Our customers build vacuum coaters and wafer tools, and turn their substrate holders from outside the chamber. We need a magnetic fluid rotary feedthrough with a hollow shaft, so that their own shaft can pass through it.

1. Volume is 200 a year. This is a premium product: tightness and life come before price, but every order is small.
2. It bolts to a plain JIS B 2290 size 100 port: 185 mm outside, flat face with no seal groove, eight M10 bolts on a 160 mm circle. The unit's outside must match the port's.
3. The customer's ground shaft is 65 mm, −0.01/−0.04 mm. It passes right through, is fixed at the air end without being scored, and comes out with a hand tool while the unit stays on the port.
4. It must carry 15 N·m either way, and run continuously at up to 1,200 rpm.
5. The shaft puts a side load of up to 400 N on the unit, centred on the unit's length. With the chamber vented, a 200 N pull toward the air side must cause no end play.
6. Chamber pressure is down to 1 × 10⁻⁷ mbar. The seal must hold a difference of 1.5 bar, at rest and turning. Helium leak must stay below 5 × 10⁻⁸ mbar·l/s.
7. Room and chamber wall are at 5 to 40 °C in service. The unit is baked at 70 °C standing still. There is no cooling water and no electrical supply.
8. It may reach at most 2 mm past the port face into the chamber and 120 mm out on the air side. Mass is at most 9 kg.
9. Process gases are dry and non-corrosive. No plating or paint may face the vacuum.

The designer's answer:

**What pushes on the rotor**

Air pressure is the largest steady load. If the fluid seals on a diameter of 85 mm, the pressure acts on 5,675 mm², so 1.5 bar pushes the rotor toward the chamber with 850 N. The customer's shaft alone takes 3,318 mm² × 0.15 MPa = 500 N of that, and my clamp must hold it as well as the 15 N·m. The side load is modest. The harder demand is that the rotor stays centred, because a fluid seal lives in a gap of a tenth or two.

**Where the bearings go**

With both bearings on the air side, no grease would face the vacuum. In the same length, though, their centres would be only about 18 mm apart, and the farthest sealing land would hang about 38 mm ahead of the front one. An offset of 0.02 mm at one bearing would grow to at least 0.04 mm there. So I put one bearing at each end of the seal, with centres 52 mm apart, and no land can then move further than the bearings do. The price is a bearing in the vacuum. It gets PFPE grease, and the blind corners round it get vents: three notches in the housing's shoulder, three in the sleeve's, and three holes in each spacer.

The bearings are 6916, 80 × 110 × 16 mm. An 80 mm journal leaves 3.35 mm of steel where the retaining ring's groove lies over an O-ring groove in the sleeve's bore; a 75 mm one would leave about 1 mm.

**Sixteen rings of fluid**

Two 430 stainless pole rings stand either side of a ring of magnets. Flux leaves one pole, crosses the gap, runs along the magnetic 17-4PH sleeve and returns through the other. Eight lands in each pole, 0.3 mm wide with 1.2 mm pockets between, crowd the flux and hold a ring of fluid each.

I estimate 1.0 T under the lands and 0.35 T between. A 450 G fluid has a magnetisation of 36 kA/m, so one ring holds 36,000 × 0.65 = 0.23 bar and sixteen hold 3.7 bar. Hot, and with the rotor 0.1 mm off centre, I expect about 2.1 bar. Eight lands would then hold about 1.05 bar, which is too little, so both poles carry lands.

The radial gap is 0.15 mm. At 80 °C the 304 housing has outgrown a pole by about 0.044 mm on the diameter. With the 0.025 mm fit, that lets the pole shift by 0.035 mm. Bearing float, run-out, and tolerances or side load bring the estimated total to 0.1 mm, so the lands stay clear.

The flux needed is 641 mm² × 1.0 T under one pole's lands plus 2,243 mm² × 0.35 T in its pockets, about 1.4 mWb. A ferrite ring filling the 88 to 108 mm space has 3,080 mm² and would have to give 0.46 T, more than the 0.4 T or so of common ferrite's remanence. A neodymium ring would do it, but as a special. I use 27 stock disc magnets, 10 × 6 mm, which need 0.67 T. Standing the same way up they repel one another, so they space themselves in a shallow ring recess. The sleeve's section of 2,350 mm² carries the flux at about 0.6 T, far from saturation.

Housing, spacers and cover are 304, so little flux bypasses the gap or enters the bearings. An O-ring round each pole closes the way behind it.

**Keeping the stack tight when it warms**

Bearings and poles share one ground bore of 110.015 mm, which makes them concentric without adjustment. A cover clamping the stack solid would need matched lengths, and the housing outgrows the stack by about 0.02 mm when hot. Instead the cover seats on a step in the housing, and a wave spring pushes the rear outer ring forward with 430 N. A weaker spring holds the poles forward with 110 N, leaving 320 N of bearing preload. A stack error of 0.25 mm costs up to 70 N of it, so about 250 N remains if the springs give their rated force. If a pull exceeds the preload, a rim on the cover stops the outer ring after a nominal 0.1 mm.

The cover has an M115 × 1.5 thread. A ring of small screws in the 9 mm wall would also work, but means blind tapping and many screws to set. The thread is turned along with the bore and needs one tightening, to 60 N·m.

**Gripping the shaft without scoring it**

Set screws straight onto the shaft would raise burrs, and with 0.05 to 0.08 mm of clearance a burr can lock the shaft in the bore. So the sleeve's tail is slit into six fingers, 24 mm long, and a closed collar carries three M8 screws that press on every second finger. At 7 N·m a screw gives about 7 / (0.2 × 0.008) = 4.4 kN. With friction of 0.15 at a radius of 32.5 mm, three give 64 N·m, less what bending the fingers takes. Torque and air thrust together ask for about 680 N of friction force, against nearly 2 kN before bending and, I estimate, 1.6 kN after it.

The screw tips lie in a groove 0.5 mm deep, so slightly eased screws still keep the collar on. A bead on the tail keeps it 3 mm off the cover.

**The port**

The port is plain, so the flange brings its own G120 O-ring in a groove 4.1 mm wide and 2.4 mm deep. The ring is squeezed 23% and sits on the groove's inner wall, the way the vacuum pulls it. The 128 mm body leaves 6 mm beside a 20 mm washer on the bolt circle.

**Making 200 a year**

Everything I make is round, and tooling would never pay back, so all six pieces are turned from bar or tube. The housing turns about 8.6 kg of bar into chips outside its body. Welding a flange to a tube would save much of that, but puts a seam and its distortion beside the ground bore; a casting risks porosity. Grinding asks for relief grooves at the shoulders and the end of the bore. The sleeve is slit, aged, ground and honed; the collar is drilled, tapped and aged. Vacuum-side steel is bare or passivated. Bearings, magnets, springs, retaining ring, screws, O-rings and fluid are bought.

**Assembly**

The front bearing goes onto the sleeve. Poles, O-rings and magnets are built up on a brass mandrel, and the fluid is metered into the grooves. The sleeve drops into the housing, then a spacer, then the pole pack. The ground bore guides the pack for 18 mm before a land reaches the sleeve. The second spacer, pole spring, rear bearing, retaining ring, preload spring and cover follow. Collar, screws, bore O-rings and face O-ring come last.

**Check against the brief**

I aim above the brief, at 2 bar, 1,500 rpm, 20 N·m, 500 N of side load, 1 × 10⁻⁸ mbar and a bake at 80 °C. The checks here use the brief's own figures.

1. Volume: suits turning from bar. Cost: not costed. Life: not shown; the front bearing carries 850 + 320 = 1,170 N of thrust, for which its rating life must be worked out, and grease and fluid need an endurance run.
2. Port: met; 185 mm, eight 12 mm holes on 160 mm.
3. Shaft: met; the bore is 65.04 mm, no screw touches the shaft, and a 4 mm key frees it with the unit in place.
4. Torque: met by calculation, more than twice over with the air thrust included. Speed: to be tested. I estimate a seal 25 to 35 K above its surroundings, so at most 75 °C in a 40 °C room.
5. Side load: met by calculation; at mid-length the rear bearing takes about 310 N, small against a static rating of about 20 kN. End play: not yet secured; about 250 N of preload stands against the 200 N pull if the springs give their rated force, but a tenth off in both can use up the 50 N between. Before release I need the maker's force tolerance, and a stronger preload spring if it is that wide; with the full side load at the same time, to be tested.
6. Pressure difference: 2.1 bar estimated at the worst condition, to be tested. Vacuum and helium leak: to be tested.
7. Bake at 70 °C: within the 80 °C limit I set for the seal; leak and drag afterwards to be tested, as is the cold start at 5 °C. Cooling and supply: met; none needed.
8. Size: met; 1 mm into the chamber and 108 mm out. Mass: met; 7.6 kg.
9. Surfaces: met; the plated magnets sit behind the first pole.

The weak spots are my own trades. Grease and one ring of hydrocarbon fluid face the chamber, so plasma and corrosive gas must be kept away. The bake limit is low. New bearings or fluid mean sending the unit back to us.

design.py (build123d, millimetres) builds the pieces and their assembly, and ends with product, the parts list, where each made piece names the folder of its shop programs. Its other words: bodies: what moves as one, the first standing still; joins: how the copies of a body hold; joints: a tree, each at 0 in the pose drawn; flexible: thin and springy; stops: copies that meet at the end of a range; order: each copy with the way it comes from, and how far; show: about six seconds of the product at work; stands: false if it is held, hung or bolted down; mounted: what a wall, door or bench holds; comes_out: pulls right out; part_of: the larger machine; yearly: how many are made in a year; spec: the ratings, loads, sizes and flows of such a product; fills: oil, gas, sand, potting or vacuum in a vessel, not drawn.

FILE: design.py
"""Hollow shaft magnetic fluid rotary feedthrough for a 65 mm shaft.

Each piece is round about its z axis. Stations run from the flange's vacuum face toward the air side.
"""
from math import atan2, cos, degrees, dist, radians, sin

from build123d import *


# Flange: outside and bolt pattern of JIS B 2290 size 100, for eight M10 bolts
FLANGE_D, FLANGE_T = 185, 12
BOLT_CIRCLE, BOLT_HOLE, BOLT_SINK, BOLTS = 160, 12, 12.6, 8
EDGE, LIP = 0.5, 0.2  # chamfers on turned edges, and on the lips of grooves and opening

# O-rings and their grooves: JIS B 2401, G series, squeezed 23%
CORD, GROOVE_W, GROOVE_DEPTH = 3.1, 4.1, 2.4
FACE_ORING, FACE_GROOVE_D = 119.4, 120  # G120, on the groove's inner wall
BORE_ORING, BORE_ORING_Z = 64.4, (16, 72)  # G65
POLE_ORING = 104.4  # G105

# Ball bearings: 6916 to ISO 15, class P5
BEARING_BORE, BEARING_D, BEARING_W, BEARING_R = 80, 110, 16, 1
INNER_RING_D, SHIELD_BORE, OUTER_RING_BORE, SHIELD_SUNK = 89.6, 90.2, 101, 0.5
ABUTMENT_D = 103  # bore of the shoulder and spacers at the outer rings

# Housing
BODY_D, HOUSING_L, FLANGE_FILLET = 128, 90, 1
OPENING_D = 81  # round the sleeve, in front wall and cover
WALL_T, SEAT_Z = 4, 5  # front wall and bearing shoulder
SEAT_D = BEARING_D + 0.015  # ground to +-0.005: outer rings and poles slide in it
THREAD_D, THREAD_EDGE = 115, 1
THREAD_PITCH, THREAD_L = 1.5, 9
RELIEF_D, SEAT_RELIEF_D, RELIEF_W = 115.5, 110.6, 3  # run-outs of thread and ground bore
LEAD_IN_D, LEAD_IN_L = 111.8, 3  # eases the pole O-rings into the bore
RELIEF_Z = HOUSING_L - THREAD_L - RELIEF_W  # the step that the cover is tightened against

# Vents of the blind corners round the front bearing: notches in both shoulders, holes in the spacer
VENTS, SEAT_VENT_CIRCLE = 3, 69
SEAT_VENT_D, SLEEVE_VENT_D, SPACER_VENT_D = 40, 3.2, 1.2

# Magnetic seal: 1 T holds a ring of 450 G fluid under each of 2 x 8 lands, over 0.2 bar a ring
SEAL_D, SEAL_GAP = 85, 0.15  # fits, run-out and growth at 80 C take 0.1 of the gap at most
SEAL_LEAD_IN = 2  # taper that enters the filled poles
POLE_D, POLE_BORE, POLE_W = SEAT_D - 0.025, SEAL_D + 2 * SEAL_GAP, 12
POLE_GROOVE_D = BEARING_D - 2 * GROOVE_DEPTH
LANDS, LAND_W, STAGE_W, STAGE_DEPTH = 8, 0.3, 1.2, 0.8  # the warm fluid's shear is 25 W at 1500 rpm
POLE_MOUTH = (POLE_W - LANDS * LAND_W - (LANDS - 1) * STAGE_W) / 2  # chamfer up to the outer lands
STAGE_Z = [POLE_MOUTH + LAND_W + i * (LAND_W + STAGE_W) for i in range(LANDS - 1)]
MAGNET_D, MAGNET_L, MAGNET_CIRCLE, MAGNETS = 10, 6, 98, 27  # N48H of one ground lot, north poles toward the vacuum
TRACK_W, TRACK_DEPTH = 10.2, 1  # ring recess in each pole, where the magnets space themselves
SPACER_D, SPACER_W = BEARING_D - 0.1, 3

# Wave springs with a gap, as fitted: 110 N on the poles and 430 N on the rear bearing leave 320 N of preload
SPRING_BORE, SPRING_D, SPRING_FREE, SPRING_H, WAVES = 103.5, 109.5, 4, 2, 6
POLE_SPRING_T, BEARING_SPRING_T = 0.6, 1
SPRING_STEP = 3  # degrees between sections, and half the gap

# The stack in the housing
FRONT_SPACER_Z = SEAT_Z + BEARING_W
FRONT_POLE_Z = FRONT_SPACER_Z + SPACER_W
MAGNET_Z = FRONT_POLE_Z + POLE_W - TRACK_DEPTH
REAR_SPACER_Z = MAGNET_Z + MAGNET_L - TRACK_DEPTH + POLE_W
POLE_SPRING_Z = REAR_SPACER_Z + SPACER_W
REAR_BEARING_Z = POLE_SPRING_Z + SPRING_H
CLIP_Z = REAR_BEARING_Z + BEARING_W

# Cover
STOP_GAP = 0.1  # from the rear outer ring to the rim that takes a rearward load
COVER_Z = CLIP_Z + STOP_GAP
COVER_L, COVER_RIM_L = HOUSING_L - COVER_Z, SPRING_H - STOP_GAP
COVER_NOSE_D, COVER_NOSE_L, COVER_RECESS = BEARING_D - 0.2, RELIEF_Z - COVER_Z, 4
SPANNER_CIRCLE, SPANNER_HOLE = 104, 5
SPANNER_HOLES, SPANNER_DEPTH = 2, 5

# Retaining ring and its groove: DIN 471 80 x 2.5
CLIP_T, CLIP_GROOVE_D, CLIP_GROOVE_W = 2.5, 76.5, 2.65
CLIP_BACK, CLIP_TIP, CLIP_LUG, CLIP_EYE, CLIP_GAP = 7.4, 4, 8.6, 3, 8

COLLAR_D, COLLAR_BORE, COLLAR_W, COLLAR_Z = 99, 70, 15, 93
SCREW_D, SCREW_PITCH, SCREW_SINK, SCREW_KEY = 8, 1.25, 9.4, 4
SCREWS, SCREW_L, SCREW_SOCKET = 3, 12, 4.7  # on every second finger

# Sleeve: takes the user's shaft of 65 -0.01/-0.04, which is no part of the product
SHAFT_D = 65
SLEEVE_BORE, BORE_GROOVE_D = SHAFT_D + 0.04, SHAFT_D + 2 * GROOVE_DEPTH
NOSE_Z, TAIL_END = -1, COLLAR_Z + COLLAR_W
JOURNAL_D = BEARING_BORE + 0.01  # k5
NECK_D = BEARING_BORE - 0.1  # the rear bearing slips over it
UNDERCUT_D, UNDERCUT_W = 79.4, 2  # wheel run-out at the shoulders
TAIL_D = COLLAR_BORE - 0.2
SLITS, SLIT_W = 6, 1.5
TAIL_Z, SLIT_L = 82, 24  # long fingers pass the screws' force on to the shaft
BEAD_D, BEAD_W = 73, 2  # keeps the collar off the cover
TIP_GROOVE_D, TIP_GROOVE_W = TAIL_D - 1, 8.2  # eased screws stay in it and keep the collar on
TIP_GROOVE_Z = COLLAR_Z + (COLLAR_W - TIP_GROOVE_W) / 2


def band(inner, outer, start, end, mode=Mode.ADD):
    """Sketches a ring's half section, between two diameters and two stations."""
    with Locations((inner / 2, start)):
        Rectangle((outer - inner) / 2, end - start, align=Align.MIN, mode=mode)


def rims(part, *places):
    """The circular edges at each (diameter, station)."""
    circles = part.edges().filter_by(GeomType.CIRCLE)
    return [e for e in circles for place in places if dist((2 * e.radius, e.arc_center.Z), place) < 0.001]


def radial(diameter, station, count, start=0):
    """Even places round a diameter, each with its z axis outward."""
    return [spot * Location((0, 0, station), (0, 90, 0)) for spot in PolarLocations(diameter / 2, count, start)]


def make_housing():
    with BuildPart() as housing:
        with BuildSketch(Plane.XZ):
            band(OPENING_D, FLANGE_D, 0, FLANGE_T)
            band(OPENING_D, BODY_D, FLANGE_T, HOUSING_L)
            band(OPENING_D, ABUTMENT_D, WALL_T, SEAT_Z, Mode.SUBTRACT)
            band(OPENING_D, SEAT_D, SEAT_Z, HOUSING_L, Mode.SUBTRACT)
            band(BEARING_D, SEAT_RELIEF_D, SEAT_Z, SEAT_Z + RELIEF_W, Mode.SUBTRACT)
            band(BEARING_D, THREAD_D, RELIEF_Z, HOUSING_L, Mode.SUBTRACT)
            band(BEARING_D, RELIEF_D, RELIEF_Z, RELIEF_Z + RELIEF_W, Mode.SUBTRACT)
            band(FACE_GROOVE_D, FACE_GROOVE_D + 2 * GROOVE_W, 0, GROOVE_DEPTH, Mode.SUBTRACT)
        revolve(axis=Axis.Z)
        with Locations((0, 0, RELIEF_Z - LEAD_IN_L / 2)):
            Cone(SEAT_D / 2, LEAD_IN_D / 2, LEAD_IN_L, mode=Mode.SUBTRACT)
        chamfer(rims(housing, (FLANGE_D, 0), (FLANGE_D, FLANGE_T), (BODY_D, HOUSING_L), (THREAD_D, HOUSING_L)), EDGE)
        chamfer(rims(housing, (OPENING_D, 0), (FACE_GROOVE_D, 0), (FACE_GROOVE_D + 2 * GROOVE_W, 0)), LIP)
        fillet(rims(housing, (BODY_D, FLANGE_T)), FLANGE_FILLET)
        with Locations(-Plane.XY, Plane.XY.offset(FLANGE_T)), PolarLocations(BOLT_CIRCLE / 2, BOLTS, 180 / BOLTS):
            CounterSinkHole(BOLT_HOLE / 2, BOLT_SINK / 2, counter_sink_angle=90)
        with Locations((0, 0, SEAT_Z)), PolarLocations(SEAT_VENT_CIRCLE / 2, VENTS):
            Hole(SEAT_VENT_D / 2, SEAT_Z - WALL_T)
    return housing.part


def make_sleeve():
    vents = radial(SEAL_D, FRONT_SPACER_Z, VENTS, 90)
    with BuildPart() as sleeve:
        with BuildSketch(Plane.XZ):
            band(SLEEVE_BORE, JOURNAL_D, NOSE_Z, CLIP_Z)
            band(SLEEVE_BORE, SEAL_D, FRONT_SPACER_Z, REAR_BEARING_Z)
            band(SLEEVE_BORE, NECK_D, CLIP_Z, TAIL_Z)
            band(SLEEVE_BORE, TAIL_D, TAIL_Z, TAIL_END)
            band(SLEEVE_BORE, BEAD_D, COLLAR_Z - BEAD_W, COLLAR_Z)
            band(CLIP_GROOVE_D, SEAL_D, CLIP_Z, CLIP_Z + CLIP_GROOVE_W, Mode.SUBTRACT)
            band(TIP_GROOVE_D, SEAL_D, TIP_GROOVE_Z, TIP_GROOVE_Z + TIP_GROOVE_W, Mode.SUBTRACT)
            for z in (FRONT_SPACER_Z - UNDERCUT_W, REAR_BEARING_Z):
                band(UNDERCUT_D, SEAL_D, z, z + UNDERCUT_W, Mode.SUBTRACT)
            for z in BORE_ORING_Z:
                band(SHAFT_D, BORE_GROOVE_D, z - GROOVE_W / 2, z + GROOVE_W / 2, Mode.SUBTRACT)
        revolve(axis=Axis.Z)
        chamfer(rims(sleeve, (SLEEVE_BORE, NOSE_Z), (JOURNAL_D, NOSE_Z), (SEAL_D, FRONT_SPACER_Z),
                     (NECK_D, TAIL_Z), (TAIL_D, TAIL_END), (SLEEVE_BORE, TAIL_END)), EDGE)
        chamfer(rims(sleeve, (SEAL_D, REAR_BEARING_Z)), SEAL_LEAD_IN, EDGE)
        for z in BORE_ORING_Z:
            chamfer(rims(sleeve, (SLEEVE_BORE, z - GROOVE_W / 2), (SLEEVE_BORE, z + GROOVE_W / 2)), LIP)
        with Locations(vents):
            Hole(SLEEVE_VENT_D / 2, (SEAL_D - UNDERCUT_D) / 2)
        with BuildSketch(Plane.XY.offset(TAIL_END)):
            with PolarLocations(0, SLITS // 2, angular_range=180):
                Rectangle(NECK_D, SLIT_W)
        extrude(amount=-SLIT_L, mode=Mode.SUBTRACT)
    return sleeve.part


def make_pole_ring():
    with BuildPart() as pole:
        with BuildSketch(Plane.XZ):
            band(POLE_BORE, POLE_D, 0, POLE_W)
            band(POLE_GROOVE_D, POLE_D, (POLE_W - GROOVE_W) / 2, (POLE_W + GROOVE_W) / 2, Mode.SUBTRACT)
            band(MAGNET_CIRCLE - TRACK_W, MAGNET_CIRCLE + TRACK_W, POLE_W - TRACK_DEPTH, POLE_W, Mode.SUBTRACT)
            for z in STAGE_Z:
                band(SEAL_D, POLE_BORE + 2 * STAGE_DEPTH, z, z + STAGE_W, Mode.SUBTRACT)
        revolve(axis=Axis.Z)
        chamfer(rims(pole, (POLE_BORE, 0), (POLE_BORE, POLE_W)), POLE_MOUTH)
        chamfer(rims(pole, *[(POLE_D, z) for z in (0, (POLE_W - GROOVE_W) / 2, (POLE_W + GROOVE_W) / 2, POLE_W)]), LIP)
    return pole.part


def make_spacer():
    vents = radial(SPACER_D, SPACER_W / 2, VENTS)
    with BuildPart() as spacer:
        with BuildSketch(Plane.XZ):
            band(ABUTMENT_D, SPACER_D, 0, SPACER_W)
        revolve(axis=Axis.Z)
        with Locations(vents):
            Hole(SPACER_VENT_D / 2, SPACER_D - ABUTMENT_D)
    return spacer.part


def make_cover():
    with BuildPart() as cover:
        with BuildSketch(Plane.XZ):
            band(OPENING_D, ABUTMENT_D, 0, COVER_RIM_L)
            band(OPENING_D, COVER_NOSE_D, COVER_RIM_L, COVER_NOSE_L)
            band(OPENING_D, THREAD_D, COVER_NOSE_L, COVER_L)
            band(OPENING_D, OUTER_RING_BORE, 0, COVER_RECESS, Mode.SUBTRACT)
        revolve(axis=Axis.Z)
        chamfer(rims(cover, (THREAD_D, COVER_NOSE_L), (THREAD_D, COVER_L)), THREAD_EDGE)
        chamfer(rims(cover, (COVER_NOSE_D, COVER_RIM_L), (OPENING_D, COVER_L)), EDGE)
        with Locations((0, 0, COVER_L)), PolarLocations(SPANNER_CIRCLE / 2, SPANNER_HOLES):
            Hole(SPANNER_HOLE / 2, SPANNER_DEPTH)
    return cover.part


def make_collar():
    mouths = radial(COLLAR_D, COLLAR_W / 2, SCREWS)
    with BuildPart() as collar:
        with BuildSketch(Plane.XZ) as section:
            band(COLLAR_BORE, COLLAR_D, 0, COLLAR_W)
            chamfer(section.vertices(), EDGE)
        revolve(axis=Axis.Z)
        with Locations(mouths):
            CounterSinkHole(SCREW_D / 2, SCREW_SINK / 2, COLLAR_D / 2, counter_sink_angle=90)
    return collar.part


def make_bearing_inner():
    with BuildPart() as ring:
        with BuildSketch(Plane.XZ):
            band(BEARING_BORE, INNER_RING_D, 0, BEARING_W)
        revolve(axis=Axis.Z)
        fillet(rims(ring, (BEARING_BORE, 0), (BEARING_BORE, BEARING_W)), BEARING_R)
    return ring.part


def make_bearing_outer():
    with BuildPart() as ring:
        with BuildSketch(Plane.XZ):
            band(OUTER_RING_BORE, BEARING_D, 0, BEARING_W)
            band(SHIELD_BORE, OUTER_RING_BORE, SHIELD_SUNK, BEARING_W - SHIELD_SUNK)
        revolve(axis=Axis.Z)
        fillet(rims(ring, (BEARING_D, 0), (BEARING_D, BEARING_W)), BEARING_R)
    return ring.part


def make_retaining_ring():
    with BuildPart() as ring:
        with BuildSketch():
            with Locations(((CLIP_TIP - CLIP_BACK) / 2, 0)):
                Circle((CLIP_GROOVE_D + CLIP_BACK + CLIP_TIP) / 2)
            with Locations((CLIP_GROOVE_D / 2, 0)):
                RectangleRounded(2 * CLIP_LUG, CLIP_GAP + 2 * CLIP_LUG, CLIP_EYE)
                Rectangle(2 * CLIP_LUG, CLIP_GAP, mode=Mode.SUBTRACT)
            with Locations(((CLIP_GROOVE_D + CLIP_LUG) / 2, 0)), GridLocations(0, CLIP_GAP + CLIP_LUG, 1, 2):
                Circle(CLIP_EYE / 2, mode=Mode.SUBTRACT)
            Circle(CLIP_GROOVE_D / 2, mode=Mode.SUBTRACT)
        extrude(amount=CLIP_T)
    return ring.part


def make_wave_spring(thickness):
    with BuildPart() as spring:
        for angle in range(SPRING_STEP, 360, SPRING_STEP):
            z = (SPRING_H - thickness) * (1 + sin(radians(WAVES * angle))) / 2
            with BuildSketch(Plane.XZ.rotated((0, 0, angle))):
                band(SPRING_BORE, SPRING_D, z, z + thickness)
        loft()
    return spring.part


def make_set_screw():
    with BuildPart() as screw:
        with BuildSketch():
            Circle(SCREW_D / 2)
        extrude(amount=-SCREW_L)
        chamfer(screw.edges().filter_by(GeomType.CIRCLE), SCREW_PITCH / 2)
        with BuildSketch():
            RegularPolygon(SCREW_KEY / 2, 6, major_radius=False)
        extrude(amount=-SCREW_SOCKET, mode=Mode.SUBTRACT)
    return screw.part


def make_magnet():
    with BuildPart() as magnet:
        with BuildSketch():
            Circle(MAGNET_D / 2)
        extrude(amount=MAGNET_L)
    return magnet.part


def make_oring(bore):
    with BuildPart() as oring:
        Torus((bore + CORD) / 2, CORD / 2)
    return oring.part


LEAN = atan2((FLANGE_D - BODY_D) / 2, HOUSING_L - FLANGE_T)
POSE = Pos(Z=FLANGE_D / 2 * cos(LEAN) + (FLANGE_T - EDGE) * sin(LEAN)) * Rot(X=-90 - degrees(LEAN))
ROTOR_ANGLE = -17


def station(z):
    return POSE * Pos(Z=z)


def way(place):
    """The direction of a place's z axis."""
    return list(Plane(place).z_dir)


SLEEVE_PLACE = POSE * Rot(Z=ROTOR_ANGLE)
COLLAR_PLACE = SLEEVE_PLACE * Pos(Z=COLLAR_Z) * Rot(Z=180 / SLITS)
SCREW_PLACES = [COLLAR_PLACE * spot for spot in radial(TIP_GROOVE_D + 2 * SCREW_L, COLLAR_W / 2, SCREWS)]

if __name__ == "__main__":
    pole, spacer, magnet, screw = make_pole_ring(), make_spacer(), make_magnet(), make_set_screw()
    inner, outer = make_bearing_inner(), make_bearing_outer()
    pole_oring, bore_oring = make_oring(POLE_ORING), make_oring(BORE_ORING)
    pole_places = [station(FRONT_POLE_Z), station(REAR_SPACER_Z) * Rot(X=180)]
    assembly = Compound(children=[
        POSE * make_housing(),  # Housing-1
        SLEEVE_PLACE * make_sleeve(),  # Sleeve-1
        *[station(z) * outer for z in (SEAT_Z, REAR_BEARING_Z)],  # Bearing outer ring
        *[station(z) * inner for z in (SEAT_Z, REAR_BEARING_Z)],  # Bearing inner ring
        *[station(z) * spacer for z in (FRONT_SPACER_Z, REAR_SPACER_Z)],  # Spacer
        *[place * pole for place in pole_places],  # Pole ring
        *[place * Pos(Z=POLE_W / 2) * pole_oring for place in pole_places],  # Pole O-ring
        *[station(MAGNET_Z) * spot * magnet for spot in PolarLocations(MAGNET_CIRCLE / 2, MAGNETS)],  # Magnet
        station(POLE_SPRING_Z) * make_wave_spring(POLE_SPRING_T),  # Pole wave spring-1
        station(CLIP_Z) * make_wave_spring(BEARING_SPRING_T),  # Preload wave spring-1
        station(CLIP_Z) * make_retaining_ring(),  # Retaining ring-1
        station(COVER_Z) * make_cover(),  # Cover-1
        COLLAR_PLACE * make_collar(),  # Collar-1
        *[place * screw for place in SCREW_PLACES],  # Set screw
        *[station(z) * bore_oring for z in BORE_ORING_Z],  # Bore O-ring
        station(GROOVE_DEPTH - CORD / 2) * make_oring(FACE_ORING),  # Face O-ring-1
    ])

AIR, VACUUM = way(POSE), way(POSE * Rot(X=180))
CENTRE = list(POSE.position)
SCREW_TURNS = (COLLAR_D - TIP_GROOVE_D) / 2 / SCREW_PITCH + 1  # from its finger until it is out of the collar
FKM = {"material": "rubber FKM", "finish": "black rubber"}
BEARING = {"bought": "ball bearing 6916 ZZ P5 80 x 110 x 16, PFPE grease", "material": "bearing steel 100Cr6", "finish": "steel"}


def stainless(folder, grade):
    return {"folder": folder, "material": f"stainless steel {grade}", "finish": "stainless steel"}


def wave_spring(thickness):
    return {"bought": f"wave spring {SPRING_BORE} x {SPRING_D} x {thickness}, {WAVES} waves, free height {SPRING_FREE}",
            "material": "stainless spring steel 301", "finish": "stainless steel"}


def cover_thread(male, start, end):
    return [{"male": male, "d": THREAD_D, "pitch": THREAD_PITCH, "from": [0, 0, end], "to": [0, 0, start]}]


product = {
    "name": "Hollow shaft magnetic fluid rotary feedthrough, 65 mm",
    "yearly": 200,
    "pieces": {
        "Housing": {**stainless("housing", "304"), "threads": cover_thread(False, HOUSING_L - THREAD_L, HOUSING_L)},
        "Sleeve": stainless("sleeve", "17-4PH"),
        "Pole ring": stainless("pole_ring", "430"),
        "Spacer": stainless("spacer", "304"),
        # Its greased thread is tightened to 60 N m against the housing's step
        "Cover": {**stainless("cover", "304"), "threads": cover_thread(True, COVER_NOSE_L, COVER_L)},
        "Collar": stainless("collar", "17-4PH"),
        "Bearing outer ring": {**BEARING, "grams": 270},
        "Bearing inner ring": {**BEARING, "grams": 130},
        "Magnet": {"bought": f"MAGNET {MAGNET_D}x{MAGNET_L}", "material": "magnet NdFeB"},
        "Retaining ring": {"bought": "circlip DIN 471 80 x 2.5", "material": "stainless spring steel 301",
                           "finish": "stainless steel", "flexible": True},
        "Pole wave spring": wave_spring(POLE_SPRING_T),
        "Preload wave spring": wave_spring(BEARING_SPRING_T),
        "Set screw": {"bought": f"ISO4026 M{SCREW_D}x{SCREW_L}", "material": "stainless steel 304", "finish": "stainless steel"},
        "Face O-ring": {"bought": f"ORING {FACE_ORING}x{CORD}", **FKM},
        "Pole O-ring": {"bought": f"ORING {POLE_ORING}x{CORD}", **FKM},
        "Bore O-ring": {"bought": f"ORING {BORE_ORING}x{CORD}", **FKM},
    },
    "bodies": {
        "stator": ["Housing-1"],
        "rotor": ["Sleeve-1", "Bearing inner ring-1", "Bearing inner ring-2", "Retaining ring-1", "Bore O-ring-1",
                  "Bore O-ring-2", "Collar-1"],
        **{f"screw {i + 1}": [f"Set screw-{i + 1}"] for i in range(SCREWS)},
    },
    "joins": [
        ["Bearing inner ring-1", "Sleeve-1", "press"],
        ["Bearing inner ring-2", "Sleeve-1", "press"],
        ["Retaining ring-1", "Sleeve-1", "snap"],
        *[[f"Magnet-{i + 1}", f"Pole ring-{j}", "magnet"] for i in range(MAGNETS) for j in (1, 2)],
        # The O-rings grip all round by their own stretch or squeeze, 0.6 or more on the diameter
        ["Face O-ring-1", "Housing-1", "press"],
        *[[f"Pole O-ring-{i}", seat, "press"] for i in (1, 2) for seat in (f"Pole ring-{i}", "Housing-1")],
        *[[f"Bore O-ring-{i}", "Sleeve-1", "press"] for i in (1, 2)],
    ],
    "joints": [
        {"name": "shaft", "type": "hinge", "on": "stator", "moves": "rotor", "at": CENTRE, "axis": AIR},
        *[{"name": f"clamp {i + 1}", "type": "screw", "on": "rotor", "moves": f"screw {i + 1}", "at": list(place.position),
           "axis": way(place), "pitch": SCREW_PITCH, "range": [0, 360 * SCREW_TURNS], "comes_out": True}
          for i, place in enumerate(SCREW_PLACES)],
    ],
    "stops": [{"joint": f"clamp {i + 1}", "at": 0, "between": [f"Set screw-{i + 1}", "Sleeve-1"]} for i in range(SCREWS)],
    # The fluid fills no vessel: it stands in the gaps between the lands and the sleeve
    "fills": [{"in": f"Pole ring-{i}", "of": "magnetic fluid (hydrocarbon oil)", "litres": 0.0003} for i in (1, 2)],
    "order": [
        {"group": "spindle", "steps": [
            {"put": ["Sleeve-1"]},
            {"put": ["Bearing inner ring-1", "Bearing outer ring-1"], "from": VACUUM, "travel": TAIL_END}]},
        # Built on a brass mandrel, whose nut lets the second pole down; then the fluid is metered into every groove
        {"group": "seal", "steps": [
            {"put": ["Pole ring-1"]},
            {"put": ["Pole O-ring-1"], "from": VACUUM, "travel": POLE_W},
            {"put": [f"Magnet-{i + 1}" for i in range(MAGNETS)], "from": AIR, "travel": POLE_W},
            {"put": ["Pole ring-2"], "from": AIR, "travel": POLE_W},
            {"put": ["Pole O-ring-2"], "from": AIR, "travel": POLE_W}]},
        {"put": ["Housing-1"]},
        {"put": ["@spindle"], "from": AIR, "travel": TAIL_END},
        {"put": ["Spacer-1"], "from": AIR, "travel": TAIL_END},
        # The housing's bore guides the poles before a land reaches the sleeve, which its bearing and a bench plug centre
        {"put": ["@seal"], "from": AIR, "travel": TAIL_END},
        {"put": ["Spacer-2"], "from": AIR, "travel": TAIL_END},
        {"put": ["Pole wave spring-1"], "from": AIR, "travel": TAIL_END},
        {"put": ["Bearing inner ring-2", "Bearing outer ring-2"], "from": AIR, "travel": TAIL_END},
        {"put": ["Retaining ring-1"], "from": AIR, "travel": TAIL_END},
        {"put": ["Preload wave spring-1"], "from": AIR, "travel": TAIL_END},
        {"put": ["Cover-1"], "from": AIR, "travel": TAIL_END},
        {"put": ["Collar-1"], "from": AIR, "travel": 2 * COLLAR_W},
        *[{"put": [f"Set screw-{i + 1}"], "from": way(place), "travel": 2 * SCREW_L} for i, place in enumerate(SCREW_PLACES)],
        {"put": ["Bore O-ring-1"], "from": VACUUM, "travel": TAIL_END},
        {"put": ["Bore O-ring-2"], "from": AIR, "travel": TAIL_END},
        {"put": ["Face O-ring-1"], "from": VACUUM, "travel": FLANGE_T},
    ],
    "show": [*[{"move": {f"clamp {i + 1}": turn for i in range(SCREWS)}, "seconds": 1} for turn in (1080, 0)],
             {"move": {"shaft": 720}, "seconds": 4, "steady": True}],
    "stands": False,
    "mounted": ["Housing-1"],
    "part_of": "vacuum chamber",
    "spec": {
        # The flange brings its own G120 ring and bolts to a plain port flange of JIS B 2290
        "mates": [["Housing-1", "JIS VF100 port", CENTRE, VACUUM], ["Housing-1", "PCD 160", CENTRE, VACUUM],
                  ["Sleeve-1", "shaft bore 65", list(station(TAIL_END).position), AIR]],
        "vacuum": ["Housing-1", "Sleeve-1", "Bearing outer ring-1", "Bearing inner ring-1", "Spacer-1", "Pole ring-1",
                   "Face O-ring-1", "Pole O-ring-1", "Bore O-ring-1"],
        # The temperatures are the seal's own: at full speed it runs 35 K above room and chamber
        "mbar": 1e-8, "bar": 2, "bake_c": 80, "range_c": [0, 80], "rpm": 1500, "grams": 7600,
        "loads": [{"on": "Sleeve-1", "newtons": 1135, "way": VACUUM},  # 2 bar on the seal diameter
                  {"on": "Sleeve-1", "newtons": 500, "way": [1, 0, 0]},
                  {"joint": "shaft", "newton_metres": 20}],
    },
}
